**Background**

A hobby distributor sells ready-built aircraft to shops under its own label. It wants a palm-sized racing quadcopter that the pilot flies by the picture in video goggles. Its customers fly in halls and gardens, crash several times in a session and expect to mend the craft themselves. The distributor also stocks the spares, and compares makers again each season. This is a cheap product.

**Goals**

- 80 mm between diagonally opposite rotor axes, the customers' racing class.
- Ready to fly, in a carrying-case recess of 125 x 125 x 40 mm, with the propellers fitted and in any position.
- At most 65 g in flight.
- Lift of at least 1.75 times the flying weight on a fresh cell.
- 0.07 hours (just over 4 minutes) of brisk flying at about 16 W.
- No break from a sideways knock of 20 N at the middle of a motor.
- A flat cell changed without tools.
- Whatever carries a rotor changed with a screwdriver, without soldering.

**Constraints**

- 10,000 craft a year.
- One 3.7 V lithium cell, charged outside the craft on the distributor's charger.
- The handset works at 2.4 GHz, with a bought receiver.
- The goggles take analogue video at 5.8 GHz through circularly polarised antennas. Radiated video power stays within 25 mW.
- Settings are loaded through a micro USB socket.
- Dry use only.
- The maker is a small-aircraft and electronics firm with machining, routing, moulding, wire forming, printing and board assembly. It has regular suppliers for castings, stampings, sheet metal, extrusions, rubber, foam, motors, cells and radio modules.

# The design

### What 80 mm leaves for the propellers

Rotor axes 80 mm apart on the diagonal stand 56.6 mm from their neighbours. The case would admit propellers of 68 mm, but neighbouring blades would then collide. Rotors at two heights would avoid that, at the cost of height and two kinds of mount. I take propellers of 54.9 mm in one plane, which leaves 1.7 mm between discs and sweeps about 111.5 x 111.5 mm.

At 65 g and 1.75 times the weight, each rotor must lift 28.4 g. Lift hardly loads the structure, at 0.28 N a corner. Crashes size the frame.

### Motors without gears or speed controllers

Brushless motors last longer, but each needs a three-phase controller. A brushed motor needs one transistor, a diode and a check on its current, which suits a cheap craft. Brushes wear, so the motor becomes a spare part.

I choose coreless 8520 motors, with the propeller pressed straight on the 1 mm shaft. At 0.86 mN m per ampere, 1.8 A less 0.15 A of friction gives 1.4 mN m. At 29,000 rpm that is 4.3 W at the shaft. Lifting 29 g with this disc takes 2.0 W ideally, so the propeller needs an efficiency of 47 percent, which is plausible at this size. Hovering at 58 g takes about 0.70 mN m, under the 1.0 mN m that the motor can hold. Full throttle exceeds that and is for bursts.

Two bronze bushes guide the shaft. Lift pulls the rotor up against the lower bush, and a landing pushes the shaft's end onto the cap.

### A frame that breaks in replaceable pieces

A one-piece moulded frame would be cheapest to assemble, but one broken corner would mean rebuilding the craft. I use two flat plates 15 mm apart, four posts, and four separate arms that stand on edge. Each arm is also the landing leg and the motor's cradle.

The can stands between two prongs in a slot of 8.55 mm, and a heat-shrunk sleeve binds it there. A screwed clamp would add pieces at each corner. The price is that a new motor needs a new sleeve and hot air, so the normal spare is an arm with its motor and plug.

The arm's tabs sit in slots in both plates. Its shoulders are 15.1 mm apart and the posts 15.0 mm long, so the screws clamp the arms before the posts stop them.

Carbon laminate is stiffer and would save about 2 g. Glass-epoxy, at about 450 MPa and 20 GPa, bends further before it breaks, costs less, and doesn't conduct where motor leads rub on its edges. I use the 1.6 mm stock sheet.

A 20 N knock at the middle of the can lands above both struts, so the upper one takes about 24 N. At 16 mm from the motor axis it measures 3.5 x 1.6 mm: 24 x 16 / 1.49 = 258 MPa.

### The cell inside the cage

A cell slung underneath is easy to reach, but its soft pouch would meet the ground first. Mine, 35 x 18 x 8 mm, lies across the cage in a polyamide tray and slides out on the right side. The tray's roof carries the controller, its rear wall the receiver, and its jaws hold the arms upright during assembly. It adds about 1.6 g.

The heights add up: 9.4 mm of tray, 1.5 mm of foam and 0.8 mm of board leave 3.3 mm for plugs, the 2 mm buzzer and the 2.5 mm USB socket. A rubber band bars the cell's free end. It stays in two keyholes of the bottom plate and unhooks from the tray by hand.

The cell holds 1.41 Wh. At 16 W for 0.07 h the flight uses 1.12 Wh, about 80 percent.

### A picture that holds in a roll

A straight whip would lose half its signal to circularly polarised goggles and fade whenever a bank turns its end toward the pilot. I use four tilted loops, each one wavelength of wire, on a semi-rigid coaxial stem. The stem leans back by 60 degrees, which puts the loops behind the plates' tail edge and under the rear blades. The transmitter is to send 20 mW.

The camera is a bought module on a foam wedge, which saves a hinge. Fixed level, it would look at the ground in fast forward flight. Brisk flying takes 16 W against 11 W in a hover, so the rotors lift about 1.28 times the weight and the craft leans by up to 39 degrees. The wedge tips the lens up by 20 degrees, about half of that; flights are to confirm the angle. The lens stands 3.1 mm further out than on a level mount, and more of the front blades shows in the picture's upper corners. The plates' noses reach 27.2 mm from the centre, to cover the tipped board.

### How the pieces are made at 10,000 a year

Plates, arms and bulkheads are routed from sheet, which needs no dies. Inside corners of 0.55 mm suit a 1 mm bit, and reliefs let the tabbed pieces seat on flat faces.

The tray and propellers repay their moulds. The tray's walls have 0.5 degrees of draft, and a window through the roof forms the hook without a slide. The polypropylene propellers have 0.45 mm lands at the blade edges so that the mould fills, and three ribs in the bore that grip the shaft. Posts are cut from hexagon bar, the antenna's hub is turned, its loops are bent on a wire bender, and the foam is die cut. The camera's wedge is cut on its side from 10 mm sheet, so its faces carry no adhesive and are glued.

Motors, camera, receiver, cell, connectors, stem, sleeves and screws are bought.

### Wires, assembly and repair

Each pair of motor leads leaves through a notch under the can and winds round the upper strut, so a pull ends there and not at the plug. The motor plugs carry 2 A for 1.8 A. Together the craft draws 7.9 A at full throttle, against 9 A for the supply plug and 9.5 A for the cell.

At 29,000 rpm a motor generates 2.6 V, which leaves 1.1 V to drive 1.8 A through it. That makes 0.6 ohm, so a blocked motor would draw about 6 A. A shunt of 20 milliohm beside each motor socket lets the controller measure this. It stops a motor that draws more than 3 A times its throttle for 0.3 s. A starting motor falls below that limit in about 0.1 s, and a blocked winding warms by about 25 degrees before it is cut off.

The posts go on the bottom plate first, each with a flat toward its arm. The tray follows with the controller and receiver, then the camera and antenna on their bulkheads, then the arms. The six plugs of the motors, camera and transmitter are pressed in from above, and the top plate closes the cage. Propellers and cell come last.

Nothing is fixed to the top plate. With the blades turned fore and aft and four screws out, it lifts off. An arm then comes out with one plug.

### Check against the brief

- **Rotor diagonal:** met, 80 mm.
- **Case recess:** met, 111.5 x 111.5 x 35.6 mm in 125 x 125 x 40 mm, with the propellers in any position.
- **Mass:** met by estimate, 55 to 58 g of the 65 g allowed: motors 20.6, cell 10.4, frame 14, the rest 10 to 13. The 49 g in the specification is the opening budget, for a carbon frame and no tray. I overrun it by 6 to 9 g.
- **Lift:** 4 x 29 = 116 g, or twice the weight. To be tested.
- **Flight time and power:** the cell's energy suffices. To be tested.
- **20 N knock:** not shown yet. The strut has margin on paper, at 258 of 450 MPa. But 20 x 22.7 = 454 N mm reaches the root, where it twists tabs of 3.7 x 1.6 mm. Their stress is to be worked out, and the tabs lengthened if it is too high. The arm's root, the plates and the sleeve are to be tested with it.
- **Cell change:** met with the present band, which unhooks by hand, and one plug. A stiffer band is still to be tried without tools.
- **Repair:** met with a spare arm that carries its motor.
- **Single cell and receiver:** met by the chosen units.
- **Charger:** open. The distributor has to say whether its charger takes the cell's BT2.0 plug.
- **Video and micro USB:** missed so far. The USB socket stands at the controller's left edge, but the circuits of the transmitter and controller have to be laid out, and the model has none of their chips yet. Radiated video power is to be measured: with 20 mW sent, an antenna gain above 1.25 would exceed 25 mW, and the output must then come down. I also need to know which hand of polarisation the goggles use, as loops of the other hand would lose most of the signal.
- **Price:** not costed.

I accept the first and third of these weak spots, but not the others:

- A hard crash still breaks an arm.
- The lens stands 6.6 mm ahead of the nose, open to a blow. It needs a guard or longer plate noses, which aren't in the model yet.
- The lower screw heads clear the floor by only 0.1 mm.
- A single blocked motor could overheat and start a fire. The controller is to cut it off, but the limit is still to be tested.
- The band's hold on the cell in a crash is unproven. A pouch thrown out could tear and burn, so crash tests must prove the hold; a stiffer band may be needed, and is harder to unhook.

The circuits, the cut-off's limit, the band's hold and the lens's cover are still open, and so are the sums, tests, costing and questions listed above. All of them hold up the release.

design.py (build123d, millimetres) builds the pieces and their assembly, and ends with product, the parts list, where each made piece names the folder of its shop programs. Its other words: bodies: what moves as one, the first standing still; joins: how the copies of a body hold; joints: a tree, each at 0 in the pose drawn; cables: drawn only; order: each copy with the way it comes from, and how far; show: about six seconds of the product at work; yearly: how many are made in a year; spec: the ratings, loads, sizes and flows of such a product; drives: what moves each axis; balances: it walks, flies, swims or balances; tolerances: datums, sizes and fits that matter, by piece. Part 1 of 2:

FILE: design.py
"""Micro brushed FPV racing quadcopter, 80 mm. The nose points to -y; the craft's left side is +x."""

from math import cos, radians, sin, sqrt, tan

from build123d import *


# ---- Cage
MOTOR_R = 40                        # centre to each rotor axis
SHEET = 1.6
BOTTOM_Z = 1.7                      # underside of the bottom plate
CLEAR = 15                          # between the plates
DECK_Z = BOTTOM_Z + SHEET
ROOF_Z = DECK_Z + CLEAR
TOP_Z = ROOF_Z + SHEET
POST_X, POST_Y = 13, 17
POST_AF, POST_CHAMFER = 3.5, 0.2
POST_TURN = 15                      # turns a flat of each post toward the arm beside it
SCREW_D, SCREW_L, SCREW_HOLE = 2, 5, 2.2            # ISO 7045 M2 x 5
TAP_DRILL, TAP_DEPTH = 1.6, 5
CORNER_R = 0.55                     # inside corners, a little over the router bit's radius
TAB_PLAY = 0.15                     # over the sheet's measured thickness
NIP = 0.05                          # the arms alone stand proud of the posts, at both ends, so the screws clamp them

# ---- Plates
NOSE_Y, NOSE_X = 27.2, 7
SHOULDER_X, WAIST_X, WAIST_Y = 16, 11.2, 7.2
TAIL_Y = 20.2
NOSE_WINDOW_Y, NOSE_WINDOW_H = 21.3, 3.6
NOSE_WINDOWS = ((-6.2, 5.8), (0, 3.4), (6.2, 5.8))      # middle, width
CROSS_SLOT_Y, CROSS_SLOT_L, CROSS_SLOT_W = 12.6, 19, 3.4
WEB = 2.6                           # of the cross between the triangular windows
SIDE_WINDOW_X, END_WINDOW_Y, APEX = 8.7, 9.4, WEB / sqrt(2)
HORN_RIM, KEYHOLE, KEYHOLE_THROAT = 1.5, 1.6, 1.1   # a horn on the bottom plate, whose two keyholes keep the battery band

# ---- Arm, in the plane of its diagonal: distance from the centre, height
ROOT_R, TAB_L = 15.5, 3.7           # tabs trapped in both plates
KNEE_R = 23.2                       # where the struts leave the plates
SHOULDER_R = (ROOT_R + TAB_L + KNEE_R) / 2          # middle of the faces that the plates clamp
STRUT = 3
FORK_HALF, PRONG_Z = 6.8, 30.3
WINDOW_IN, WINDOW_OUT, WINDOW_ROOT_R = 19.3, 31.5, 1.2
UPPER_STRUT_Z, ARMPIT_Z = 17.9, 6
FOOT_AT, FOOT_R, FOOT_IN, FOOT_OUT = 36.8, 1.2, 62, 27      # tip, its radius, slopes of its two edges
SEAT_Z, SEAT_PLAY = 8.8, 0.05
NOTCH_W, NOTCH_Z = 2.2, 6           # for the motor's leads

# ---- Bulkheads, which are bonded into the narrow slots of the bottom plate and carry none of the screws' load
BULKHEAD_Y, BULKHEAD_W, BULKHEAD_H, BULKHEAD_T = 17.2, 19, CLEAR - 0.2, 1
BULKHEAD_TAB_X, BULKHEAD_TAB_W = 4.6, 5.4
PORT_X, PORT_Z, PORT_W, PORT_H = 4.7, 5, 4.8, 2.4   # cable ports, which pass a three-pole plug
MID_Z = DECK_Z + BULKHEAD_H / 2

# ---- Coreless motor 8520
CAN_D, CAN_L, CAN_WALL, CAN_EDGE = 8.5, 20, 0.4, 0.3
CRIMPS, CRIMP_W, CRIMP_H = 4, 1.2, 0.4              # notches in the can's rim, where it is staked over the end cap
SHAFT_D, SHAFT_OUT, SHAFT_PLAY = 1, 5.5, 0.03
CAP_H, CAP_FLOOR = 1.2, 0.8
TUBE_D, BUSH_D, BUSH_L = 2.6, 2, 1.6
MAGNET_D, MAGNET_Z, MAGNET_L = 6.2, 4.6, 13
WINDING_D, WINDING_BORE, WINDING_Z, WINDING_L = 7.4, 6.5, 3.2, 15.8
COMMUTATOR_D, COMMUTATOR_Z = 1.8, 1.4
BRUSH_AT, BRUSH_T = 2.8, 0.15

# ---- Shrink sleeve: (height over the can's top, half thickness) where it curls over the motor
SLEEVE_Z, SLEEVE_WALL, SLEEVE_GRIP = 19, 0.5, 0.03
SLEEVE_INSIDE = ((-CAN_EDGE, CAN_D / 2), (0, CAN_D / 2 - CAN_EDGE), (0.5, 2.6), (2.4, 2.3))
SLEEVE_OUTSIDE = ((-CAN_EDGE, CAN_D / 2), (0.2, 4.05), (0.7, 3.3), (1.2, 2.65), (1.9, 2.4))
SADDLE_Z, SADDLE_R = 29.8, 24

# ---- Propeller
HUB_Z, HUB_D, HUB_H = 30.2, 3.6, 5.4
HUB_BORE, HUB_BORE_DEPTH = 1.1, SEAT_Z + CAN_L + SHAFT_OUT - HUB_Z      # the shaft's end is the stop
RIBS, RIB_R, RIB_GRIP = 3, 0.15, 0.1                # crush ribs in the bore, and their grip on the shaft's diameter
HUB_DRAFT, HUB_DRAFT_H = 1, 2.4
BLADE_EDGE, CAMBER = 0.45, 0.04      # a land at both edges lets the mould fill
BLADE = (   # radius, leading edge y and z, trailing edge y and z, thickness
    (1, 1.0, 4.8, -1.2, 2.8, 1.2),
    (4, 1.9, 4.8, -2.4, 2.6, 1.05),
    (7, 2.6, 4.75, -3.1, 2.5, 1.0),
    (10, 3.2, 4.7, -3.45, 2.55, 0.95),
    (13, 3.7, 4.6, -3.5, 2.65, 0.9),
    (16, 3.95, 4.5, -3.35, 2.8, 0.9),
    (19, 4.0, 4.4, -3.15, 2.95, 0.85),
    (22, 3.7, 4.3, -2.9, 3.1, 0.85),
    (24.5, 3.1, 4.15, -2.55, 3.2, 0.8),
    (26.3, 2.05, 4.0, -2.15, 3.3, 0.75),
    (27.4, 0.4, 3.8, -1.6, 3.45, 0.65),
)
ROTORS = {  # heading of the arm, way of turning (1: anticlockwise from above), heading of the blades
    "front right": (225, 1, 58),
    "front left": (315, -1, -32),
    "rear left": (45, 1, 41),
    "rear right": (135, -1, -46),
}

# ---- Cell: it lies across the cage in its tray, and slides out to the right once the band is off its hook
CELL_L, CELL_W, CELL_H, CELL_EDGE, CELL_X = 35, 18, 8, 1.5, -4         # 33 of pouch, and 2 for its protection board
CELL_END = CELL_X - CELL_L / 2
BAND_D, BAND_Y, BAND_HALF = 1.5, -3, 2.6            # cord, middle, and from there to each strand
BAND_X = CELL_END - BAND_D / 2
PLUG_AT = (-27, 7.2, 5.5)           # where the two halves of the connector meet; their sizes are assumed
PLUG_W, PLUG_T, PLUG_PITCH = 5.8, 4.5, 2
PLUG_L, SOCKET_L, PLUG_DEPTH = 2, 7, 4.8

# ---- Battery tray: walls and a roof round the cell, which also carry the controller and the receiver
BAY_W, BAY_H, TRAY_WALL, TRAY_DRAFT, TRAY_COVE = CELL_W + 0.8, CELL_H + 0.5, 0.9, 0.5, 0.5
TRAY_H = BAY_H + TRAY_WALL
BAY_END = CELL_X + CELL_L / 2
MOUTH_X, FLARE_L, FLARE, EAVES_X = -16, 2, 0.6, -19.5       # the walls end short of the roof, so that fingers can pinch the cell
JAW_R, JAW_W, JAW_GRIP, JAW_LEAD = 18.3, 1.3, 0.03, 0.4     # jaws that pinch each arm's root and hold it upright
USB_NOTCH_X, USB_NOTCH_W = 12, 11.2                 # clears the 10.6 x 8.5 grip of a USB micro B plug
STOP_Y, STOP_L, STOP_T, STOP_PLAY = 7.6, 3, 1, 0.3  # stops that take the push and pull of that plug
HOOK_X, HOOK_T, HOOK_H, NOSE_L, NOSE_W, NOSE_SHUT = -16.6, 1.6, 1.7, 1.3, 2, 0.2      # the face that the band bears on, and the nose over it
COMB_L, COMB_T, COMB_H, COMB_GAP = 2, 1, 4.2, 1.05  # grips the supply leads
TRAY_SCREW_D, TRAY_SCREW_L, TRAY_SCREW_HOLE = 1.7, 6, 2
TRAY_SCREWS = [(6, side * 11.3) for side in (-1, 1)]
TRAY_BOSS_D, PILOT_D, PILOT_L, BOSS_CORE_D = 3.4, 1.35, 5, 1.8

# ---- Boards and their foam (width, length, thickness)
BOARD_T = 0.8
FOAM_PAD, FOAM_BLOCK, FOAM_TAPE = (20, 3.5, 1.5), (10, 7, 4), (6, 7, 1)
FOAM_CORNER, FOAM_PAD_Y, VTX_TAPE_X = 1, 8.2, 5.9
FC_W, FC_L, FC_END_W, FC_WAIST_L = 22, 31, 20, 18.6
FC_Z = DECK_Z + TRAY_H + FOAM_PAD[2]                # its underside
FC_TOP = FC_Z + BOARD_T
LEAD_HOLE, SUPPLY_HOLE = 0.6, 1.1
SUPPLY_PADS = ((-9.2, 0.7), (-9.2, 3.3))            # plus, minus
BUZZER_AT, BUZZER_W, BUZZER_H, BUZZER_PORT = (-6, -12.55), 5, 2, 0.8
USB_X, USB_W, USB_L, USB_H, USB_WALL = 11.5, 7.5, 5.6, 2.5, 0.3     # its mouth stands 0.5 over the board's edge
SHUNT, SHUNT_AT = (2, 1.25, 0.55), 3.4              # size, and distance inward from the middle of its motor's socket
VTX_W, VTX_H = 21, 14.4
VTX_Y = BULKHEAD_Y + BULKHEAD_T / 2 + FOAM_TAPE[2]
RECEIVER = (12, 8, 2.5)
RECEIVER_X, RECEIVER_Z, AERIAL_L = -2.5, 7.6, 31
RECEIVER_Y = BAY_W / 2 + TRAY_WALL + FOAM_TAPE[2]

# ---- JST ACH connectors on the controller, 1.2 mm pitch; the plugs are pressed in from above
ACH_PITCH, ACH_RIM, ACH_BACK, ACH_FRONT, ACH_H = 1.2, 0.9, 2, 2.3, 1.4      # back and front from the middle of the socket's pads
ACH_WALL, ACH_FLOOR, ACH_KEY = 0.7, 0.2, 0.3
ACH_Z = FC_TOP + (ACH_FLOOR + ACH_H) / 2            # height of the wires
MOTOR_SOCKETS = [(sx * 8.2, sy * 7.15, 90 * sx) for sx, sy in ((-1, -1), (1, -1), (1, 1), (-1, 1))]       # x, y, turn; unturned, the wires leave to -y
CAMERA_SOCKET, VTX_SOCKET, RECEIVER_SOCKET = (PORT_X, -12.7, 0), (PORT_X, 12.7, 180), (-5.6, 12.7, 180)
VTX_HOLE_X, VTX_LEAD_Z = [PORT_X + 1.4 * k for k in (1, 0, -1)], MID_Z - PORT_Z       # 5 V, ground, video

# ---- Camera module
CAMERA_W, CAMERA_H = 14.5, 13
CAMERA_Y = -(BULKHEAD_Y + BULKHEAD_T / 2 + FOAM_BLOCK[2])
CAMERA_TILT = 20                    # upward, about the row of its leads, which keep their room behind the board
LENS_Z = 9.5
LENS_THREAD = 7                     # M7 x 0.35 board lens
HOLDER_W, HOLDER_D, HOLDER_BASE, HOLDER_H, HOLDER_DRAFT = 9, 8.8, 2.2, 4.8, 1
SENSOR_ROOM, SENSOR_ROOM_H = 7.2, 1.2
SENSOR_W, SENSOR_H = 5, 0.8
LENS_BACK, LENS_FRONT = 1.9, 8.2    # from the board's face
LENS_HEAD_D, LENS_HEAD_L, LENS_RIM_D, GLASS_D = 9.2, 1.8, 8, 3.8
CAMERA_CHIPS = ((-5.2, 4.7, 2.6, 2.2, 0.8), (0.8, 4.8, 1.8, 1.8, 0.6))     # crystal and regulator: x, y, width, height, thickness
CAPACITOR, CAPACITOR_X, CAPACITOR_PITCH = (1.1, 0.55, 0.5), 5.8, 1.15
CAPACITORS = [*((CAPACITOR_X, (k - 4.5) * CAPACITOR_PITCH, 0) for k in range(10)), *((-CAPACITOR_X, (1 + k) * CAPACITOR_PITCH, 0) for k in range(2)),
              *((k * CAPACITOR_PITCH, 4.8, 90) for k in (-2, -1, 2.5, 3.5))]

# ---- Skew-planar antenna for 5.8 GHz: each lobe is one wavelength of wire
STEM_D, STEM_Z, STEM_BEND, STEM_BEND_R = 2.2, 8.5, 60, 3.2      # RG405 semi-rigid cable; its foot lies along the transmitter board
STEM_START, STEM_END = 4.4, 5.95    # straights before the bend, and from it to the hub
CORE_D, CORE_OUT, BEAD_D, BEAD_Z = 0.5, 0.8, 1.4, 2.3
BOSS_D, BOSS_H, BOSS_EDGE, BOSS_BORE = 3.8, 2.6, 0.5, 2.25
LOBES, LOBE_WIRE, LOBE_HOLE, LOBE_TILT, LOBE_PHASE = 4, 0.7, 0.75, 40, 24
LOBE_FROM = 1.2                     # radius at which the lower leg starts, inside the hub
LOBE = (("FEED", 13), ("BEND", 117, 1.2), ("BEND", 63, 21), ("TURN", 8.5), ("BEND", 114, 1.2), ("FEED", 10.5))
TIE_Z, TIE_W, TIE_T, TIE_HEAD = 11.5, 1.8, 0.8, (3.4, 2.6, 3)   # cable tie round the stem, the board and the rear bulkhead
TIE_SLOT_X, TIE_SLOT_W, TIE_SLOT_L = 1.8, 1.1, 2.6

# ---- Wires
LEAD_D, SIGNAL_D, SUPPLY_D, BEND = 0.6, 0.5, 1.2, 3                 # bends have a radius of three diameters
WRAP_R, WRAP_Z, WRAP_PITCH, WRAP_CORNER = 28.6, 16.5, 1.8, 2.5      # the motors' leads round the upper struts

UP = (Align.CENTER, Align.CENTER, Align.MIN)
SIDES = (1, -1)


def rounded(corners):
    """A flat shape through corners (x, y, radius)."""
    with BuildSketch() as shape:
        with BuildLine():
            Polyline([corner[:2] for corner in corners], close=True)
        make_face()
        for x, y, radius in corners:
            if radius:
                fillet(shape.vertices().sort_by_distance((x, y, 0))[0], radius)
    face = shape.face()
    return face if face.normal_at().Z > 0 else -face


def both_sides(corners):
    """The corners of a right half, followed by those of the left."""
    return [*corners, *((-x, y, radius) for x, y, radius in reversed(corners))]


def plate_outline(window_y=END_WINDOW_Y):
    """What both plates share: outline, screw holes, slots for the tabs and end windows."""
    clip = SHOULDER_X - NOSE_X
    flare_y = WAIST_Y + SHOULDER_X - WAIST_X
    reach = window_y - APEX
    with BuildSketch() as plate:
        add(rounded(both_sides([(NOSE_X, -NOSE_Y, 3), (SHOULDER_X, clip - NOSE_Y, 4), (SHOULDER_X, -flare_y, 3), (WAIST_X, -WAIST_Y, 4),
                                (WAIST_X, WAIST_Y, 4), (SHOULDER_X, flare_y, 3), (SHOULDER_X, TAIL_Y, 3.5)])))
        with GridLocations(2 * POST_X, 2 * POST_Y, 2, 2):
            Circle(SCREW_HOLE / 2, mode=Mode.SUBTRACT)
        with PolarLocations(ROOT_R + TAB_L / 2, 4, start_angle=45):
            RectangleRounded(TAB_L + 0.75, SHEET + TAB_PLAY, CORNER_R, mode=Mode.SUBTRACT)
        with GridLocations(2 * BULKHEAD_TAB_X, 2 * BULKHEAD_Y, 2, 2):
            SlotOverall(BULKHEAD_TAB_W + 0.8, BULKHEAD_T + TAB_PLAY, mode=Mode.SUBTRACT)
        for side in SIDES:
            add(rounded([(0, side * (APEX + 0.8), 1.5), (reach, side * window_y, 0.8), (-reach, side * window_y, 0.8)]), mode=Mode.SUBTRACT)
    return plate.sketch


def make_top_plate():
    reach = SIDE_WINDOW_X - APEX + 1.5
    with BuildPart() as plate:
        with BuildSketch():
            add(plate_outline())
            with GridLocations(0, 2 * CROSS_SLOT_Y, 1, 2):
                SlotOverall(CROSS_SLOT_L, CROSS_SLOT_W, mode=Mode.SUBTRACT)
            for x, width in NOSE_WINDOWS:
                with Locations((x, -NOSE_WINDOW_Y)):
                    RectangleRounded(width, NOSE_WINDOW_H, 1.1, mode=Mode.SUBTRACT)
            for side in SIDES:
                add(rounded([(side * APEX, 0, 1.5), (side * SIDE_WINDOW_X, -reach, 0.8), (side * SIDE_WINDOW_X, reach, 0.8)]), mode=Mode.SUBTRACT)
        extrude(amount=SHEET)
    return plate.part


def horn():
    """It runs out under the cell's free end."""
    half, tip = BAND_HALF + KEYHOLE / 2 + HORN_RIM, BAND_X - KEYHOLE / 2 - HORN_RIM
    with BuildSketch() as shape:
        add(rounded([(-WAIST_X, BAND_Y + half + 2, 0), (-WAIST_X, BAND_Y + half, 1), (tip, BAND_Y + half, 1), (tip, BAND_Y - half, 1),
                     (-WAIST_X - 3, BAND_Y - half, 1), (-WAIST_X - 3, -WAIST_Y - 4, 0), (1 - WAIST_X, -WAIST_Y - 2, 0), (1 - WAIST_X, BAND_Y + half + 2, 0)]))
        for side in SIDES:
            with Locations((BAND_X, BAND_Y + side * BAND_HALF)):
                Circle(KEYHOLE / 2, mode=Mode.SUBTRACT)
            with Locations((BAND_X, BAND_Y + side * half)):
                Rectangle(KEYHOLE_THROAT, KEYHOLE + 2 * HORN_RIM, mode=Mode.SUBTRACT)
    return shape.sketch


def make_bottom_plate():
    """It is the floor of the cell's bay."""
    (screw_x, _), _ = TRAY_SCREWS
    slot_end = screw_x - TRAY_BOSS_D
    with BuildPart() as plate:
        with BuildSketch():
            add(plate_outline(CELL_W / 2 - CELL_EDGE))
            add(horn())
            with Locations(*(((slot_end - CROSS_SLOT_L / 2) / 2, side * CROSS_SLOT_Y) for side in SIDES)):
                SlotOverall(slot_end + CROSS_SLOT_L / 2, CROSS_SLOT_W, mode=Mode.SUBTRACT)
            with Locations(*TRAY_SCREWS):
                Circle(TRAY_SCREW_HOLE / 2, mode=Mode.SUBTRACT)
        extrude(amount=SHEET)
    return plate.part


def make_arm():
    """Lies flat: x runs out along the diagonal, y is the height."""
    tab, inner, outer = ROOT_R + TAB_L, MOTOR_R - FORK_HALF, MOTOR_R + FORK_HALF
    cradle, seat, low, high = (CAN_D + SEAT_PLAY) / 2, CAN_D / 2 - 0.15, DECK_Z - NIP, ROOF_Z + NIP
    half, mitre = (180 - FOOT_IN - FOOT_OUT) / 2, CORNER_R / sqrt(2) - 0.01
    tip = Vector(FOOT_AT, FOOT_R) - Vector(FOOT_R / sin(radians(half)), 0).rotate(Axis.Z, FOOT_OUT + half)
    armpit = tip.X - (ARMPIT_Z - tip.Y) / tan(radians(FOOT_IN))
    heel = tip.Y + (outer - tip.X) * tan(radians(FOOT_OUT))
    with BuildPart() as arm:
        with BuildSketch():
            add(rounded([(ROOT_R, BOTTOM_Z, 0.3), (tab, BOTTOM_Z, 0.3), (tab, low, 0), (KNEE_R, low, 2), (armpit, ARMPIT_Z, 2),
                         (tip.X, tip.Y, FOOT_R), (outer, heel, 3.5), (outer, PRONG_Z, 0.6), (MOTOR_R + cradle, PRONG_Z, 0.6),
                         (MOTOR_R + cradle, SEAT_Z + CORNER_R, 0), (MOTOR_R + seat, SEAT_Z, 0),
                         (MOTOR_R + NOTCH_W / 2, SEAT_Z, 0.3), (MOTOR_R + NOTCH_W / 2, NOTCH_Z, 1),
                         (MOTOR_R - NOTCH_W / 2, NOTCH_Z, 1), (MOTOR_R - NOTCH_W / 2, SEAT_Z, 0.3), (MOTOR_R - seat, SEAT_Z, 0),
                         (MOTOR_R - cradle, SEAT_Z + CORNER_R, 0),
                         (MOTOR_R - cradle, PRONG_Z, 0.6), (inner, PRONG_Z, 0.6), (inner, UPPER_STRUT_Z, 0.8), (KNEE_R, high, 0),
                         (tab, high, 0), (tab, TOP_Z, 0.3), (ROOT_R, TOP_Z, 0.3)]))
            add(rounded([(WINDOW_IN, DECK_Z + STRUT, WINDOW_ROOT_R), (KNEE_R, DECK_Z + STRUT, 2), (WINDOW_OUT, ARMPIT_Z + STRUT - 0.2, 0.8),
                         (WINDOW_OUT, UPPER_STRUT_Z - STRUT, 0.8), (KNEE_R + 1, UPPER_STRUT_Z - STRUT, 2),
                         (WINDOW_IN, UPPER_STRUT_Z - STRUT - 1.7, WINDOW_ROOT_R)]), mode=Mode.SUBTRACT)
            # Reliefs, so that the plates and the can's rim seat on flat faces; those at the tabs lie on the mitre and spare the struts
            with Locations((tab + mitre, low - mitre), (tab + mitre, high + mitre), *((MOTOR_R + side * seat, SEAT_Z + CORNER_R) for side in SIDES)):
                Circle(CORNER_R, mode=Mode.SUBTRACT)
        extrude(amount=SHEET)
    return arm.part


def make_bulkhead():
    """The same either way up and either way round."""
    with BuildPart() as bulkhead:
        with BuildSketch():
            Rectangle(BULKHEAD_W, BULKHEAD_H)
            with GridLocations(2 * BULKHEAD_TAB_X, 0, 2, 1):
                RectangleRounded(BULKHEAD_TAB_W, BULKHEAD_H + 2 * SHEET, 0.3)
            for edge in SIDES:
                with GridLocations(2 * (BULKHEAD_TAB_X + edge * (BULKHEAD_TAB_W / 2 + CORNER_R)), BULKHEAD_H, 2, 2):
                    Circle(CORNER_R, mode=Mode.SUBTRACT)
            with GridLocations(2 * PORT_X, 2 * PORT_Z, 2, 2):
                RectangleRounded(PORT_W, PORT_H, CORNER_R, mode=Mode.SUBTRACT)
            with GridLocations(2 * TIE_SLOT_X, 0, 2, 1):
                SlotOverall(TIE_SLOT_L + 2 * (TIE_Z - MID_Z), TIE_SLOT_W, rotation=90, mode=Mode.SUBTRACT)
        extrude(amount=BULKHEAD_T)
    return bulkhead.part


def hook_window():
    """The room under the hook's nose, which runs down through the roof so that the mould can form it."""
    with BuildPart() as window:
        for z, more in ((BAY_H, NOSE_SHUT), (TRAY_H + HOOK_H, 0)):
            with BuildSketch(Plane.XY.offset(z)):
                with Locations((HOOK_X, BAND_Y)):
                    Rectangle(NOSE_L + more, NOSE_W + 2 * more, align=(Align.MIN, Align.CENTER))
        loft()
    return window.part


def make_tray():
    """z = 0 is the top of the bottom plate."""
    inner, outer, end, stop_x = BAY_W / 2, BAY_W / 2 + TRAY_WALL, BAY_END + TRAY_WALL, FC_W / 2 + STOP_PLAY
    outside = [(end, outer, 2), (MOUTH_X + FLARE_L, outer, 2), (MOUTH_X, outer + FLARE, 0.3)]
    inside = [(MOUTH_X, inner + FLARE, 0.3), (MOUTH_X + FLARE_L, inner, 3), (BAY_END, inner, 1.1)]
    eaves = [(USB_NOTCH_X, USB_NOTCH_W / 2, 0.5), (end, USB_NOTCH_W / 2, 0), *outside[:2], (MOUTH_X, outer + FLARE, 0), (EAVES_X, outer + FLARE, 2)]
    around = lambda half: [*half, *((x, -y, radius) for x, y, radius in reversed(half))]
    ((_, plus), (_, minus)), tooth = SUPPLY_PADS, (COMB_GAP + COMB_T) / 2
    with BuildPart() as tray:
        # Walls and screw bosses
        with BuildSketch(Plane.XY.offset(BAY_H)):
            add(rounded(around(outside + inside)))
            for x, y in TRAY_SCREWS:
                with Locations((x, y)):
                    Circle(TRAY_BOSS_D / 2)
                with Locations((x, (y + y / abs(y) * outer) / 2)):
                    Rectangle(TRAY_BOSS_D, abs(y) - outer)
        extrude(amount=-BAY_H, taper=TRAY_DRAFT)
        # Roof, with a pair of jaws at each arm
        with BuildSketch(Plane.XY.offset(BAY_H)):
            add(rounded(around(eaves)))
            with Locations(*TRAY_SCREWS):
                RectangleRounded(TRAY_BOSS_D + 0.4, TRAY_BOSS_D + 0.4, 1)
            with PolarLocations(ROOT_R, 4, start_angle=45):
                RectangleRounded(2 * (JAW_R - ROOT_R), SHEET + 2 * JAW_W, 0.5)
        extrude(amount=TRAY_WALL)
        for z, height, taper in ((BAY_H, TRAY_WALL, 0), (TRAY_H - JAW_LEAD, JAW_LEAD, -45)):
            with BuildSketch(Plane.XY.offset(z)):
                with PolarLocations(JAW_R, 4, start_angle=45):
                    Rectangle(2 * (JAW_R - ROOT_R + 0.05), SHEET - 2 * JAW_GRIP)
            extrude(amount=height, taper=taper, mode=Mode.SUBTRACT)
        # Coves between the long walls and the roof
        with BuildSketch(Plane.YZ.offset(BAY_END)):
            with Locations((0, BAY_H)):
                Rectangle(BAY_W + TRAY_WALL, TRAY_COVE, align=(Align.CENTER, Align.MAX))
                RectangleRounded(BAY_W + 0.1, BAY_H, TRAY_COVE, align=(Align.CENTER, Align.MAX), mode=Mode.SUBTRACT)
        extrude(amount=MOUTH_X + FLARE_L + TRAY_COVE - BAY_END)
        # Stops for the controller, and the comb for its supply leads
        with BuildSketch(Plane.XY.offset(TRAY_H)):
            with GridLocations(2 * stop_x + STOP_T, 2 * STOP_Y, 2, 2):
                RectangleRounded(STOP_T, STOP_L, 0.3)
        extrude(amount=FOAM_PAD[2] + BOARD_T, taper=2)
        with BuildSketch(Plane.XY.offset(TRAY_H)):
            for y, width in ((plus - tooth, COMB_T), ((plus + minus) / 2, minus - plus - COMB_GAP), (minus + tooth, COMB_T)):
                with Locations((-stop_x - COMB_L / 2, y)):
                    RectangleRounded(COMB_L, width, 0.3)
        extrude(amount=COMB_H, taper=TRAY_DRAFT)
        # Hook for the band
        with BuildSketch(Plane.XY.offset(TRAY_H)):
            with Locations((HOOK_X - HOOK_T / 2, BAND_Y)):
                RectangleRounded(HOOK_T, 2 * BAND_HALF - BAND_D, 0.7)
        extrude(amount=HOOK_H + TRAY_WALL)
        with Locations((HOOK_X + NOSE_L / 2, BAND_Y, TRAY_H + HOOK_H)):
            Box(NOSE_L, NOSE_W, TRAY_WALL, align=UP)
        add(hook_window(), mode=Mode.SUBTRACT)
        add(boss_holes(), mode=Mode.SUBTRACT)
    return tray.part


def boss_holes():
    """A pilot hole from below, and a wider core from above that keeps the boss's wall even."""
    with BuildPart() as holes:
        with Locations(*TRAY_SCREWS):
            Cylinder(PILOT_D / 2, PILOT_L, align=UP)
            Cone(TRAY_SCREW_D / 2 + 0.05, PILOT_D / 2, 0.4, align=UP)
            with Locations((0, 0, PILOT_L)):
                Cone(BOSS_CORE_D / 2 - 0.05, BOSS_CORE_D / 2, TRAY_H - PILOT_L, align=UP)
    return holes.part


def make_post():
    with BuildPart() as post:
        with BuildSketch():
            RegularPolygon(POST_AF / 2, 6, major_radius=False)
        extrude(amount=CLEAR)
        Cylinder(TAP_DRILL / 2, CLEAR, align=UP, mode=Mode.SUBTRACT)
        with Locations(Plane.XY.offset(CLEAR), -Plane.XY):
            CounterSinkHole(SCREW_D / 2, SCREW_D / 2 + POST_CHAMFER, TAP_DEPTH, 90)
    return post.part


def make_screw():
    with BuildPart() as screw:
        with BuildSketch(Plane.XZ):
            with BuildLine():
                Polyline((1.2, 1.6), (0, 1.6), (0, -SCREW_L), (0.75, -SCREW_L), (SCREW_D / 2, 0.25 - SCREW_L), (SCREW_D / 2, 0), (2, 0), (2, 0.7))
                RadiusArc((2, 0.7), (1.2, 1.6), -0.95)
            make_face()
        revolve(axis=Axis.Z)
        with BuildSketch(Plane.XY.offset(1.6)):
            Rectangle(2, 0.45)
            Rectangle(0.45, 2)
        extrude(amount=-0.9, mode=Mode.SUBTRACT)
    return screw.part


def make_tray_screw():
    r = TRAY_SCREW_D / 2
    with BuildPart() as screw:
        with BuildSketch(Plane.XZ):
            with BuildLine():
                Polyline((1.1, 1.4), (0, 1.4), (0, -TRAY_SCREW_L), (0.15, -TRAY_SCREW_L), (r, 1.35 - TRAY_SCREW_L), (r, 0), (1.6, 0), (1.6, 0.7))
                RadiusArc((1.6, 0.7), (1.1, 1.4), -0.8)
            make_face()
        revolve(axis=Axis.Z)
        with BuildSketch(Plane.XY.offset(1.4)):
            Rectangle(1.7, 0.4)
            Rectangle(0.4, 1.7)
        extrude(amount=-0.8, mode=Mode.SUBTRACT)
    return screw.part


def ring(outside, inside, start, length):
    with BuildPart() as part:
        with BuildSketch(Plane.XY.offset(start)):
            Circle(outside / 2)
            Circle(inside / 2, mode=Mode.SUBTRACT)
        extrude(amount=length)
    return part.part


def make_motor_can():
    r, neck = CAN_D / 2, TUBE_D / 2
    with BuildPart() as can:
        with BuildSketch(Plane.XZ):
            Polygon((r - CAN_WALL, 0), (r, 0), (r, CAN_L - CAN_EDGE), (r - CAN_EDGE, CAN_L), (neck, CAN_L), (neck, CAN_L - 2),
                    (neck + CAN_WALL, CAN_L - 2), (neck + CAN_WALL, CAN_L - CAN_WALL), (r - CAN_WALL, CAN_L - CAN_WALL), align=None)
        revolve(axis=Axis.Z)
        with PolarLocations(r, CRIMPS, start_angle=45):
            Box(4 * CAN_WALL, CRIMP_W, CRIMP_H, align=UP, mode=Mode.SUBTRACT)
    return can.part


def make_motor_tube():
    return ring(TUBE_D, BUSH_D, MAGNET_Z, CAN_L - MAGNET_Z)


def make_motor_bush():
    return ring(BUSH_D, SHAFT_D + SHAFT_PLAY, 0, BUSH_L)


def make_motor_magnet():
    return ring(MAGNET_D, TUBE_D, MAGNET_Z, MAGNET_L)


def make_motor_winding():
    return ring(WINDING_D, WINDING_BORE, WINDING_Z, WINDING_L)


def make_motor_commutator():
    with BuildPart() as commutator:
        with BuildSketch(Plane.XZ):
            Polygon((SHAFT_D / 2, COMMUTATOR_Z), (COMMUTATOR_D / 2, COMMUTATOR_Z), (COMMUTATOR_D / 2, WINDING_Z), (WINDING_BORE / 2, WINDING_Z),
                    (WINDING_BORE / 2, MAGNET_Z - 0.2), (SHAFT_D / 2, MAGNET_Z - 0.2), align=None)
        revolve(axis=Axis.Z)
    return commutator.part


def make_motor_shaft():
    with BuildPart() as shaft:
        with Locations((0, 0, CAP_FLOOR)):
            Cylinder(SHAFT_D / 2, CAN_L + SHAFT_OUT - CAP_FLOOR, align=UP)
        chamfer(shaft.edges().filter_by(GeomType.CIRCLE), 0.15)
    return shaft.part


def make_motor_cap():
    with BuildPart() as cap:
        Cylinder(CAN_D / 2 - CAN_WALL, CAP_H, align=UP)
        with Locations((0, 0, CAP_H)):
            Hole(COMMUTATOR_D / 2, CAP_H - CAP_FLOOR)
    return cap.part


def make_motor_brush():
    """A holder that stands on the cap, and a spring wire that bears on the commutator."""
    y = (COMMUTATOR_D + BRUSH_T) / 2
    with BuildPart() as brush:
        with Locations((BRUSH_AT, y, CAP_H)):
            Cylinder(0.4, 1.5, align=UP)
        with Locations((BRUSH_AT / 2 - 0.4, y, CAP_H + 0.6)):
            Box(BRUSH_AT + 0.8, BRUSH_T, 0.6, align=UP)
    return brush.part


def sleeve_section(z, half, wall=0):
    """The tube drawn taut from the prongs' edges to a round of radius half."""
    corner = Vector(FORK_HALF - SLEEVE_GRIP, SHEET / 2)
    touch = corner * (half / corner.length) ** 2 + corner.rotate(Axis.Z, 90) * (half * sqrt(corner.length ** 2 - half ** 2) / corner.length ** 2)
    with BuildSketch() as section:
        with BuildLine():
            for s in SIDES:
                Polyline((s * touch.X, -touch.Y), (s * corner.X, -corner.Y), (s * corner.X, corner.Y), (s * touch.X, touch.Y))
                ThreePointArc((touch.X, s * touch.Y), (0, s * half), (-touch.X, s * touch.Y))
        make_face()
        if wall:
            offset(amount=wall)
    return Pos(0, 0, z) * section.face()


def make_sleeve():
    """As shrunk; z = 0 is the top of the can."""
    top = SEAT_Z + CAN_L
    skirt = top - CAN_EDGE - SLEEVE_Z
    with BuildPart() as sleeve:
        outside = [sleeve_section(z, half, SLEEVE_WALL) for z, half in SLEEVE_OUTSIDE]
        extrude(outside[0], skirt, dir=(0, 0, -1))
        loft(outside)
        inside = [sleeve_section(z, half) for z, half in SLEEVE_INSIDE]
        extrude(inside[0], skirt, dir=(0, 0, -1), mode=Mode.SUBTRACT)
        loft(inside, ruled=True, mode=Mode.SUBTRACT)
        with Locations((0, 0, SADDLE_Z + SADDLE_R - top)):
            Cylinder(SADDLE_R, 2 * CAN_D, rotation=(90, 0, 0), mode=Mode.SUBTRACT)
    return sleeve.part


def camber_line(row):
    """Trailing edge, crest and leading edge of a blade's mean line, as (y, z)."""
    _, lead_y, lead_z, trail_y, trail_z, _ = row
    return Vector(trail_y, trail_z), Vector((lead_y + trail_y) / 2, (lead_z + trail_z) / 2 + CAMBER * (lead_y - trail_y)), Vector(lead_y, lead_z)


def blade_section(row):
    trail, crest, lead = camber_line(row)
    edge, middle = Vector(0, BLADE_EDGE / 2), Vector(0, row[5] / 2)
    with BuildSketch(Plane.YZ.offset(row[0])) as section:
        with BuildLine():
            Spline(trail + edge, crest + middle, lead + edge)
            Line(lead + edge, lead - edge)
            Spline(lead - edge, crest - middle, trail - edge)
            Line(trail - edge, trail + edge)
        make_face()
    return section.sketch.face()


def make_propeller_ccw():
    r = HUB_D / 2
    with BuildPart() as propeller:
        blade = loft([blade_section(row) for row in BLADE])
        add(blade, rotation=(0, 0, 180))
        with BuildSketch(Plane.XZ):
            add(rounded([(0, 0, 0), (r - HUB_DRAFT_H * tan(radians(HUB_DRAFT)), 0, 0.2), (r, HUB_DRAFT_H, 0), (r, HUB_H, 0.25), (0, HUB_H, 0)]))
        revolve(axis=Axis.Z)
        with BuildSketch():
            Circle(HUB_BORE / 2)
            with PolarLocations((SHAFT_D - RIB_GRIP) / 2 + RIB_R, RIBS):
                Circle(RIB_R, mode=Mode.SUBTRACT)
        extrude(amount=HUB_BORE_DEPTH, mode=Mode.SUBTRACT)
        Cone(HUB_BORE / 2 + 0.2, HUB_BORE / 2 - 0.2, 0.5, align=UP, mode=Mode.SUBTRACT)
    return propeller.part


def make_propeller_cw():
    with BuildPart() as propeller:
        add(mirror(make_propeller_ccw(), Plane.XZ, mode=Mode.PRIVATE))
    return propeller.part


def foam(size):
    with BuildPart() as pad:
        with BuildSketch():
            RectangleRounded(size[0], size[1], FOAM_CORNER)
        extrude(amount=size[2])
    return pad.part


def make_foam_pad():
    return foam(FOAM_PAD)


def make_foam_block():
    """A wedge, cut on its side from sheet; its slope carries the camera."""
    width, height, thickness = FOAM_BLOCK
    top, bottom = (thickness + (ACH_Z - MID_Z - side * height / 2) * tan(radians(CAMERA_TILT)) for side in SIDES)
    with BuildPart() as wedge:
        with BuildSketch(Plane.YZ.offset(-width / 2)):
            Polygon((-height / 2, 0), (height / 2, 0), (height / 2, top), (-height / 2, bottom), align=None)
        extrude(amount=width)
    return wedge.part


def make_foam_tape():
    return foam(FOAM_TAPE)


def board(outline, holes, slots=()):
    """A bare board with its holes, {diameter: places}, and its slots for a cable tie."""
    with BuildPart() as part:
        with BuildSketch():
            add(outline)
            for d, places in holes.items():
                with Locations(*places):
                    Circle(d / 2, mode=Mode.SUBTRACT)
            for place in slots:
                with Locations(place):
                    SlotOverall(TIE_SLOT_L, TIE_SLOT_W, rotation=90, mode=Mode.SUBTRACT)
        extrude(amount=BOARD_T)
    return part.part


def turned_over(places):
    """Places in the craft, as they lie on a board that is fitted turned over."""
    return [(-x, y) for x, y in places]


def make_flight_controller():
    """Narrowed at both ends, to pass between the roots of the arms."""
    step = (FC_W - FC_END_W) / 2
    half = [(FC_END_W / 2, FC_L / 2, 1), (FC_END_W / 2, FC_WAIST_L / 2 + step, 1), (FC_W / 2, FC_WAIST_L / 2, 1)]
    return board(rounded(both_sides([*half, *((x, -y, r) for x, y, r in reversed(half))])), {SUPPLY_HOLE: SUPPLY_PADS})


def make_transmitter_board():
    outline = rounded(both_sides([(VTX_W / 2, side * VTX_H / 2, 0.6) for side in SIDES]))
    return board(outline, {LEAD_HOLE: turned_over((x, VTX_LEAD_Z - MID_Z) for x in VTX_HOLE_X)}, [(side * TIE_SLOT_X, TIE_Z - MID_Z) for side in SIDES])


def ach_plug(poles):
    """Housing with a key at each side; its wires leave to -y, and z = 0 is the face of the board."""
    width, length = poles * ACH_PITCH + 2 * (ACH_RIM - ACH_WALL), ACH_BACK + ACH_FRONT - ACH_WALL
    with BuildPart() as plug:
        with BuildSketch(Plane.XY.offset(ACH_FLOOR)):
            with Locations((0, length / 2 - ACH_FRONT)):
                Rectangle(width, length)
            Rectangle(width + 2 * ACH_KEY, 1)
        extrude(amount=ACH_H - ACH_FLOOR)
    return plug.part


def ach_socket(poles):
    with BuildPart() as socket:
        with Locations((0, (ACH_BACK - ACH_FRONT) / 2)):
            Box(poles * ACH_PITCH + 2 * ACH_RIM, ACH_BACK + ACH_FRONT, ACH_H, align=UP)
        add(ach_plug(poles), mode=Mode.SUBTRACT)
    return socket.part


def make_motor_socket():
    return ach_socket(2)


def make_motor_plug():
    return ach_plug(2)


def make_video_socket():
    return ach_socket(3)


def make_video_plug():
    return ach_plug(3)


def make_receiver_socket():
    return ach_socket(4)


def make_receiver_plug():
    return ach_plug(4)


def make_buzzer():
    with BuildPart() as buzzer:
        with BuildSketch():
            RectangleRounded(BUZZER_W, BUZZER_W, 0.5)
        extrude(amount=BUZZER_H)
        with Locations((0, 0, BUZZER_H)):
            Hole(BUZZER_PORT / 2, 0.5)
    return buzzer.part


def make_usb_socket():
    """x = 0 is its mouth, and z = 0 the face of the board."""
    mouth = (Align.MAX, Align.CENTER, Align.MIN)
    with BuildPart() as socket:
        Box(USB_L, USB_W, USB_H, align=mouth)
        with Locations((0, 0, USB_WALL)):
            Box(USB_L - 2 * USB_WALL, USB_W - 2 * USB_WALL, USB_H - 2 * USB_WALL, align=mouth, mode=Mode.SUBTRACT)
        with Locations((-USB_L, 0, USB_H / 2)):
            Box(USB_L - 1, 3.7, 0.6, align=(Align.MIN, Align.CENTER, Align.CENTER))
    return socket.part


def make_motor_shunt():
    with BuildPart() as shunt:
        Box(*SHUNT, align=UP)
    return shunt.part


def make_camera_board():
    """With its sensor, crystal and regulator."""
    with BuildPart() as camera:
        with BuildSketch():
            RectangleRounded(CAMERA_W, CAMERA_H, 0.6)
        extrude(amount=BOARD_T)
        for x, y, width, height, thickness in (*CAMERA_CHIPS, (0, LENS_Z - MID_Z, SENSOR_W, SENSOR_W, SENSOR_H)):
            with Locations((x, y, BOARD_T)):
                Box(width, height, thickness, align=UP)
    return camera.part


def make_camera_capacitor():
    with BuildPart() as capacitor:
        Box(*CAPACITOR, align=UP)
    return capacitor.part


def drafted(width, corner, height):
    lean = height * tan(radians(HOLDER_DRAFT))
    with BuildPart() as block:
        for z, less in ((0, 0), (height, lean)):
            with BuildSketch(Plane.XY.offset(z)):
                RectangleRounded(width - 2 * less, width - 2 * less, corner - less)
        loft()
    return block.part


def make_lens_holder():
    with BuildPart() as holder:
        add(drafted(HOLDER_W, 0.6, HOLDER_BASE))
        with Locations((0, 0, HOLDER_BASE)):
            Cone(HOLDER_D / 2, HOLDER_D / 2 - (HOLDER_H - HOLDER_BASE) * tan(radians(HOLDER_DRAFT)), HOLDER_H - HOLDER_BASE, align=UP)
        add(drafted(SENSOR_ROOM, 2, SENSOR_ROOM_H), mode=Mode.SUBTRACT)
        with Locations((0, 0, HOLDER_H)):
            Hole(LENS_THREAD / 2)
    return holder.part


def make_lens_barrel():
    """z = 0 is the face of the camera board."""
    r, head, rim, glass = LENS_THREAD / 2, LENS_HEAD_D / 2, LENS_RIM_D / 2, GLASS_D / 2
    with BuildPart() as barrel:
        with BuildSketch(Plane.XZ):
            Polygon((glass, LENS_FRONT - 1.7), (glass + 0.4, LENS_FRONT - 1.7), (glass + 0.4, LENS_BACK + 0.4), (glass, LENS_BACK + 0.4), (glass, LENS_BACK),
                    (r - 0.3, LENS_BACK), (r, LENS_BACK + 0.3), (r, LENS_FRONT - LENS_HEAD_L - 0.6), (head, LENS_FRONT - LENS_HEAD_L),
                    (head, LENS_FRONT - 0.2), (head - 0.2, LENS_FRONT), (rim, LENS_FRONT), (rim - 0.1, LENS_FRONT - 0.5), (rim - 0.9, LENS_FRONT - 0.7),
                    (rim - 1, LENS_FRONT - 1), (glass, LENS_FRONT - 1.3), align=None)
        revolve(axis=Axis.Z)
    return barrel.part


def make_lens_glass():
    r = GLASS_D / 2
    with BuildPart() as glass:
        with BuildSketch(Plane.XZ):
            with BuildLine():
                Polyline((0, LENS_FRONT - 0.8), (0, LENS_BACK + 0.4), (r + 0.4, LENS_BACK + 0.4), (r + 0.4, LENS_FRONT - 1.7), (r, LENS_FRONT - 1.7), (r, LENS_FRONT - 1.3))
                TangentArc((0, LENS_FRONT - 0.8), (r, LENS_FRONT - 1.3), tangent=(1, 0))
            make_face()
        revolve(axis=Axis.Z)
    return glass.part


def bent(moves, start, heading, toward):
    """The centre line that a wire bender's moves give."""
    at, heading, toward, edges = Vector(start), Vector(heading), Vector(toward), []
    for word, size, *radius in moves:
        if word == "TURN":
            toward = toward.rotate(Axis((0, 0, 0), heading), size)
            continue
        if word == "FEED":
            edges.append(Edge.make_line(at, at + heading * size))
        else:
            axis, spoke = Axis((0, 0, 0), heading.cross(toward)), -toward * radius[0]
            edges.append(Edge.make_three_point_arc(*(at - spoke + spoke.rotate(axis, size * k / 2) for k in range(3))))
            heading, toward = heading.rotate(axis, size), toward.rotate(axis, size)
        at = edges[-1] @ 1
    return Wire(edges)


def wire(path, d):
    with BuildPart() as part:
        with BuildSketch(Plane(path @ 0, z_dir=path % 0)):
            Circle(d / 2)
        sweep(path=path)
    return part.part


def make_antenna_lobe():
    return wire(bent(LOBE, (LOBE_FROM, 0, 0), (1, 0, 0), (0, 1, 0)), LOBE_WIRE)


def stem_line(more=0):
    return bent((("FEED", STEM_START), ("BEND", STEM_BEND, STEM_BEND_R), ("FEED", STEM_END + more)), (0, 0, 0), (0, 0, 1), (0, 1, 0))


def stem_end():
    """The middle of the antenna's hub, z along the stem."""
    return Plane(stem_line() @ 1, x_dir=(1, 0, 0), z_dir=stem_line() % 1)


def make_antenna_stem():
    """The core is bared at both ends: at the foot it turns down to its pad, and at the top it carries the bead of solder that takes the upper legs."""
    with BuildPart() as stem:
        add(wire(stem_line(BOSS_H / 2), STEM_D))
        add(wire(bent((("FEED", CORE_OUT - CORE_D), ("BEND", 90, CORE_D), ("FEED", STEM_D / 2 - CORE_D)), (0, 0, 0), (0, 0, -1), (0, -1, 0)), CORE_D))
        with Locations(stem_end()):
            Cylinder(CORE_D / 2, BEAD_Z, align=UP)
        with Locations(stem_end().offset(BEAD_Z)):
            Sphere(BEAD_D / 2)
    return stem.part


def make_antenna_hub():
    with BuildPart() as hub:
        Cylinder(BOSS_D / 2, BOSS_H)
        chamfer(hub.edges().filter_by(GeomType.CIRCLE), BOSS_EDGE)
        Cylinder(BOSS_BORE / 2, BOSS_H, mode=Mode.SUBTRACT)
        with PolarLocations(BOSS_D / 2, LOBES):
            Cylinder(LOBE_HOLE / 2, BOSS_D / 2, rotation=(0, 90, 0), mode=Mode.SUBTRACT)
    return hub.part


def make_cable_tie():
    """As drawn tight; y = 0 is the face of the transmitter board, on which its head lies."""
    inner, back = TIE_SLOT_X - TIE_T / 2, -(BOARD_T + FOAM_TAPE[2] + BULKHEAD_T)
    with BuildPart() as tie:
        with BuildSketch(Plane.XY.offset(-TIE_W / 2)):
            for more, mode in ((TIE_T, Mode.ADD), (0, Mode.SUBTRACT)):
                add(rounded(both_sides([(inner + more, STEM_D + more, STEM_D / 2 + more), (inner + more, back - more, more)])), mode=mode)
        extrude(amount=TIE_W)
        with Locations((inner, 0, 0)):
            Box(*TIE_HEAD, align=(Align.MIN, Align.MIN, Align.CENTER))
    return tie.part


def make_receiver():
    """Its board, with the radio chip, the processor and the crystal."""
    width, height, depth = RECEIVER
    with BuildPart() as receiver:
        Box(width, height, BOARD_T, align=UP)
        for x, y, w, h, t in ((-3, 1.2, 4, 4, 1), (2.4, 0, 4.4, 5, depth - BOARD_T), (-3, -2.5, 3.2, 2, 0.8)):
            with Locations((x, y, BOARD_T)):
                Box(w, h, t, align=UP)
    return receiver.part


def make_cell():
    with BuildPart() as cell:
        Box(CELL_L, CELL_W, CELL_H, align=UP)
        fillet(cell.edges(), CELL_EDGE)
    return cell.part


def make_band():
    """A bight under the horn, two strands up the cell's end, and a bight round the hook; z = 0 is the top of the bottom plate."""
    under, top = -SHEET - BAND_D / 2, TRAY_H + BAND_D / 2
    turn, over, hook = BAND_D / 2 + 0.05, CELL_EDGE + BAND_D / 2, BAND_D / 2 + 0.7
    half = (("FEED", BAND_HALF - turn), ("BEND", 90, turn), ("FEED", top - under - turn - over), ("TURN", 90), ("BEND", 90, over),
            ("FEED", HOOK_X + BAND_D / 2 - BAND_X - over - hook), ("TURN", -90), ("BEND", 90, hook), ("FEED", BAND_HALF - hook))
    with BuildPart() as band:
        add(wire(bent(half, (0, 0, under), (0, 1, 0), (0, 0, 1)), BAND_D))
        mirror(about=Plane.XZ)
    return band.part


def make_plug():
    """Housing on the cell's lead, with its key; it enters along +z."""
    with BuildPart() as plug:
        with Locations((0, 0, -PLUG_L)):
            Box(PLUG_W, PLUG_T, PLUG_L, align=UP)
        Box(PLUG_W - 1.2, PLUG_T - 1.4, PLUG_DEPTH, align=UP)
        with Locations((0, PLUG_T / 2 - 0.4, 0)):
            Box(1, 0.8, 3, align=UP)
    return plug.part


def make_socket():
    """Receptacle on the flight controller's lead, slotted for the key."""
    with BuildPart() as socket:
        Box(PLUG_W, PLUG_T, SOCKET_L, align=UP)
        Box(PLUG_W - 1.2, PLUG_T - 1.4, PLUG_DEPTH, align=UP, mode=Mode.SUBTRACT)
        with Locations((0, PLUG_T / 2 - 0.4, 0)):
            Box(1.1, 0.8, 3.2, align=UP, mode=Mode.SUBTRACT)
    return socket.part


def at_motor(heading, z=SEAT_Z):
    return Rot(0, 0, heading) * Pos(MOTOR_R, 0, z)


def at_propeller(rotor):
    heading, _, blades = ROTORS[rotor]
    return at_motor(heading, HUB_Z) * Rot(0, 0, blades - heading)


def forward(y, z):
    """A flat piece stood up across the craft, its top face toward the nose."""
    return Pos(0, y, z) * Rot(90, 0, 0)


def backward(y, z):
    return Pos(0, y, z) * Rot(90, 0, 0) * Rot(0, 180, 0)


def at_socket(socket):
    x, y, turn = socket
    return Pos(x, y, FC_TOP) * Rot(0, 0, turn)

HEADINGS = [heading for heading, _, _ in ROTORS.values()]
POSTS = [(sx * POST_X, sy * POST_Y) for sy in (-1, 1) for sx in (-1, 1)]
AT_CAMERA = Pos(0, CAMERA_Y, ACH_Z) * Rot(90 - CAMERA_TILT, 0, 0) * Pos(0, MID_Z - ACH_Z, 0)
AT_LENS = AT_CAMERA * Pos(0, LENS_Z - MID_Z, BOARD_T)
AT_STEM = Pos(0, VTX_Y + BOARD_T + STEM_D / 2, STEM_Z)
AT_ANTENNA = AT_STEM * stem_end().location * Rot(0, 0, LOBE_PHASE)
AT_LOBES = [AT_ANTENNA * Rot(0, 0, 360 / LOBES * k) * Rot(LOBE_TILT, 0, 0) for k in range(LOBES)]
AT_PLUG = Pos(*PLUG_AT) * Rot(-90, 0, 0) * Rot(0, 0, 90)
AT_RECEIVER = Pos(RECEIVER_X, 0, 0) * backward(RECEIVER_Y, RECEIVER_Z)

if __name__ == "__main__":
    arm, post, screw, bulkhead, sleeve, lobe = make_arm(), make_post(), make_screw(), make_bulkhead(), make_sleeve(), make_antenna_lobe()
    can, tube, bush, magnet, cap, brush = make_motor_can(), make_motor_tube(), make_motor_bush(), make_motor_magnet(), make_motor_cap(), make_motor_brush()
    shaft, winding, commutator = make_motor_shaft(), make_motor_winding(), make_motor_commutator()
    ccw, cw, tape, pad, tray_screw = make_propeller_ccw(), make_propeller_cw(), make_foam_tape(), make_foam_pad(), make_tray_screw()
    motor_socket, motor_plug, video_socket, video_plug = make_motor_socket(), make_motor_plug(), make_video_socket(), make_video_plug()
    capacitor, shunt = make_camera_capacitor(), make_motor_shunt()
    assembly = Compound(children=[
        Pos(0, 0, BOTTOM_Z) * make_bottom_plate(),  # Bottom plate-1
        Pos(0, 0, ROOF_Z) * make_top_plate(),  # Top plate-1
        *[Rot(0, 0, h) * Pos(0, SHEET / 2, 0) * Rot(90, 0, 0) * arm for h in HEADINGS],  # Arm
        *[forward(y + BULKHEAD_T / 2, MID_Z) * bulkhead for y in (-BULKHEAD_Y, BULKHEAD_Y)],  # Bulkhead
        *[Pos(x, y, DECK_Z) * Rot(0, 0, -POST_TURN if x * y > 0 else POST_TURN) * post for x, y in POSTS],  # Post
        *[Pos(x, y, BOTTOM_Z) * Rot(180, 0, 0) * screw for x, y in POSTS],  # Screw with thread lock
        *[Pos(x, y, TOP_Z) * screw for x, y in POSTS],  # Screw with thread lock
        *[at_motor(h) * can for h in HEADINGS],  # Motor can
        *[at_motor(h) * tube for h in HEADINGS],  # Motor bearing tube
        *[at_motor(h, SEAT_Z + z) * bush for h in HEADINGS for z in (MAGNET_Z, CAN_L - BUSH_L)],  # Motor bush
        *[at_motor(h) * magnet for h in HEADINGS],  # Motor magnet
        *[at_motor(h) * cap for h in HEADINGS],  # Motor end cap
        *[at_motor(h) * Rot(0, 0, turn) * brush for h in HEADINGS for turn in (0, 180)],  # Motor brush
        *[at_motor(h) * shaft for h in HEADINGS],  # Motor shaft
        *[at_motor(h) * winding for h in HEADINGS],  # Motor rotor winding
        *[at_motor(h) * commutator for h in HEADINGS],  # Motor commutator
        *[at_motor(h, SEAT_Z + CAN_L) * sleeve for h in HEADINGS],  # Shrink sleeve
        at_propeller("front right") * ccw,  # Red propeller CCW-1
        at_propeller("front left") * cw,  # Red propeller CW-1
        at_propeller("rear left") * ccw,  # Black propeller CCW-1
        at_propeller("rear right") * cw,  # Black propeller CW-1
        Pos(0, 0, DECK_Z) * make_tray(),  # Battery tray-1
        *[Pos(x, y, BOTTOM_Z) * Rot(180, 0, 0) * tray_screw for x, y in TRAY_SCREWS],  # Tray screw
        *[Pos(0, side * FOAM_PAD_Y, DECK_Z + TRAY_H) * pad for side in SIDES],  # Foam pad
        Pos(0, 0, FC_Z) * make_flight_controller(),  # Flight controller board-1
        Pos(*BUZZER_AT, FC_TOP) * make_buzzer(),  # Buzzer-1
        Pos(USB_X, 0, FC_TOP) * make_usb_socket(),  # USB socket-1
        *[at_socket(socket) * Pos(0, SHUNT_AT, 0) * shunt for socket in MOTOR_SOCKETS],  # Motor shunt
        *[at_socket(socket) * motor_socket for socket in MOTOR_SOCKETS],  # Motor socket
        *[at_socket(socket) * motor_plug for socket in MOTOR_SOCKETS],  # Motor plug
        *[at_socket(socket) * video_socket for socket in (CAMERA_SOCKET, VTX_SOCKET)],  # Video socket
        *[at_socket(socket) * video_plug for socket in (CAMERA_SOCKET, VTX_SOCKET)],  # Video plug
        at_socket(RECEIVER_SOCKET) * make_receiver_socket(),  # Receiver socket-1
        at_socket(RECEIVER_SOCKET) * make_receiver_plug(),  # Receiver plug-1
        forward(CAMERA_Y + FOAM_BLOCK[2], MID_Z) * make_foam_block(),  # Foam block-1
        AT_CAMERA * make_camera_board(),  # Camera board-1
        *[AT_CAMERA * Pos(x, y, BOARD_T) * Rot(0, 0, turn) * capacitor for x, y, turn in CAPACITORS],  # Camera capacitor
        AT_LENS * make_lens_holder(),  # Lens holder-1
        AT_LENS * make_lens_barrel(),  # Lens barrel-1
        AT_LENS * make_lens_glass(),  # Lens glass-1
        *[Pos(side * VTX_TAPE_X, 0, 0) * forward(VTX_Y, MID_Z) * tape for side in SIDES],  # Foam tape
        backward(VTX_Y, MID_Z) * make_transmitter_board(),  # Video transmitter board-1
        AT_STEM * make_antenna_stem(),  # Antenna stem-1
        AT_ANTENNA * make_antenna_hub(),  # Antenna hub-1
        *[place * lobe for place in AT_LOBES],  # Antenna lobe
        Pos(0, VTX_Y + BOARD_T, TIE_Z) * make_cable_tie(),  # Cable tie-1
        AT_RECEIVER * Pos(0, 0, -FOAM_TAPE[2]) * tape,  # Foam tape-3
        AT_RECEIVER * make_receiver(),  # Receiver-1
        Pos(CELL_X, 0, DECK_Z) * make_cell(),  # Battery-1
        Pos(BAND_X, BAND_Y, DECK_Z) * make_band(),  # Battery band-1
        AT_PLUG * make_plug(),  # Battery plug-1
        AT_PLUG * make_socket(),  # Battery socket-1
    ])

LAMINATE = {"material": "FR4", "finish": "#38393a plastic"}
MOTOR = "coreless brushed DC motor 8520, 3.7 V 1.8 A, 41000 rpm"    # two are brushed for each way of turning, and the cans are nickel plated
CAMERA = "CMOS board camera module, 1/4 inch, 520 lines, 3.3 to 5 V 70 mA, with 120 degree M7 lens"
ACH = {poles: {"bought": f"JST ACH {poles}-pole connector, 2 A", "material": "PA6", "finish": "white plastic", "grams": 0.01 * poles} for poles in (2, 3, 4)}
PLUG = "BT2.0 two-pole connector, 9 A"
PIECES = {
    "Bottom plate": {"folder": "bottom_plate", **LAMINATE},
    "Top plate": {"folder": "top_plate", **LAMINATE},
    "Arm": {"folder": "arm", **LAMINATE},
    "Bulkhead": {"folder": "bulkhead", **LAMINATE},
    "Post": {"folder": "post", "material": "aluminium 6061-T6", "finish": "black anodised"},
    "Screw with thread lock": {"bought": "ISO7045 M2x5", "finish": "blackened steel"},
    "Battery tray": {"folder": "battery_tray", "material": "PA6", "finish": "black plastic"},
    "Tray screw": {"bought": f"TAPPING {TRAY_SCREW_D}x{TRAY_SCREW_L}", "finish": "blackened steel"},
    "Motor can": {"bought": MOTOR, "material": "steel DC01", "finish": "silver", "grams": 1.7},
    "Motor bearing tube": {"bought": MOTOR, "material": "brass C260", "finish": "brass", "grams": 0.2},
    "Motor bush": {"bought": MOTOR, "material": "sintered bronze", "finish": "bronze", "grams": 0.025},
    "Motor magnet": {"bought": MOTOR, "material": "neodymium magnet", "finish": "nickel", "grams": 2.2},
    "Motor end cap": {"bought": MOTOR, "material": "PA6", "finish": "white plastic", "grams": 0.06},
    "Motor brush": {"bought": MOTOR, "material": "phosphor bronze", "finish": "gold", "grams": 0.01},
    "Motor shaft": {"bought": MOTOR, "material": "stainless steel 420", "finish": "stainless steel", "grams": 0.15},
    "Motor rotor winding": {"bought": MOTOR, "material": "copper", "finish": "copper", "grams": 0.7},
    "Motor commutator": {"bought": MOTOR, "material": "PBT-GF30", "finish": "black plastic", "grams": 0.06},
    # The sleeve is cross-linked polyolefin
    "Shrink sleeve": {"bought": "polyolefin heat-shrink tube 16/8 mm, cut to 12", "material": "HDPE", "finish": "#262628 plastic", "grams": 0.2, "flexible": True},
    "Red propeller CCW": {"folder": "propeller_ccw", "material": "PP", "finish": "#f5443a plastic"},
    "Red propeller CW": {"folder": "propeller_cw", "material": "PP", "finish": "#f5443a plastic"},
    "Black propeller CCW": {"folder": "propeller_ccw", "material": "PP", "finish": "#2e2f33 plastic"},
    "Black propeller CW": {"folder": "propeller_cw", "material": "PP", "finish": "#2e2f33 plastic"},
    "Foam pad": {"folder": "foam_pad", "material": "foam", "finish": "black foam"},
    "Foam block": {"folder": "foam_block", "material": "foam", "finish": "black foam"},
    "Foam tape": {"folder": "foam_tape", "material": "foam", "finish": "black foam"},
    "Flight controller board": {"folder": "flight_controller", "material": "FR4", "finish": "black plastic"},
    "Buzzer": {"bought": "magnetic buzzer 5 x 5 x 2, surface mount, 2 to 4 V 0.1 A, 4 kHz, 75 dB", "material": "PBT-GF30", "finish": "black plastic", "grams": 0.1},
    "USB socket": {"bought": "micro USB B socket, surface mount", "material": "steel DC01", "finish": "tin", "grams": 0.3},
    "Motor shunt": {"bought": "current-sense resistor 0805, 20 milliohm, 0.5 W", "material": "ceramic", "finish": "black plastic", "grams": 0.005},
    "Motor socket": ACH[2],
    "Motor plug": ACH[2],
    "Video socket": ACH[3],
    "Video plug": ACH[3],
    "Receiver socket": ACH[4],
    "Receiver plug": ACH[4],
    "Video transmitter board": {"folder": "transmitter_board", "material": "FR4", "finish": "black plastic"},
    "Camera board": {"bought": CAMERA, "material": "FR4", "finish": "black plastic", "grams": 0.45},
    "Camera capacitor": {"bought": CAMERA, "material": "ceramic", "finish": "tin", "grams": 0.002},
    "Lens holder": {"bought": CAMERA, "material": "PA6-GF30", "finish": "black plastic", "grams": 0.2},
    "Lens barrel": {"bought": CAMERA, "material": "PC", "finish": "#2a2a2e plastic", "grams": 0.3},
    "Lens glass": {"bought": CAMERA, "material": "glass", "finish": "#5a5e63 glass", "grams": 0.15},
    "Cable tie": {"bought": "cable tie 1.8 x 71, 80 N, cut off", "material": "PA6", "finish": "black plastic", "grams": 0.05, "flexible": True},
    "Antenna stem": {"bought": "semi-rigid coaxial cable RG405, 50 ohm", "material": "copper", "finish": "tin", "grams": 0.2},
    "Antenna hub": {"folder": "antenna_hub", "material": "brass C360", "finish": "tin"},
    "Antenna lobe": {"folder": "antenna_lobe", "material": "brass C260", "finish": "brass"},
    "Receiver": {"bought": "2.4 GHz serial micro receiver module with telemetry, 3 V 60 mA", "material": "FR4", "finish": "black plastic", "grams": 0.7},
    "Battery": {"bought": "lithium-polymer cell 801833, 3.7 V 0.38 Ah, 25 C, with protection board 2.4 V 20 A", "finish": "black plastic", "grams": 10.4},
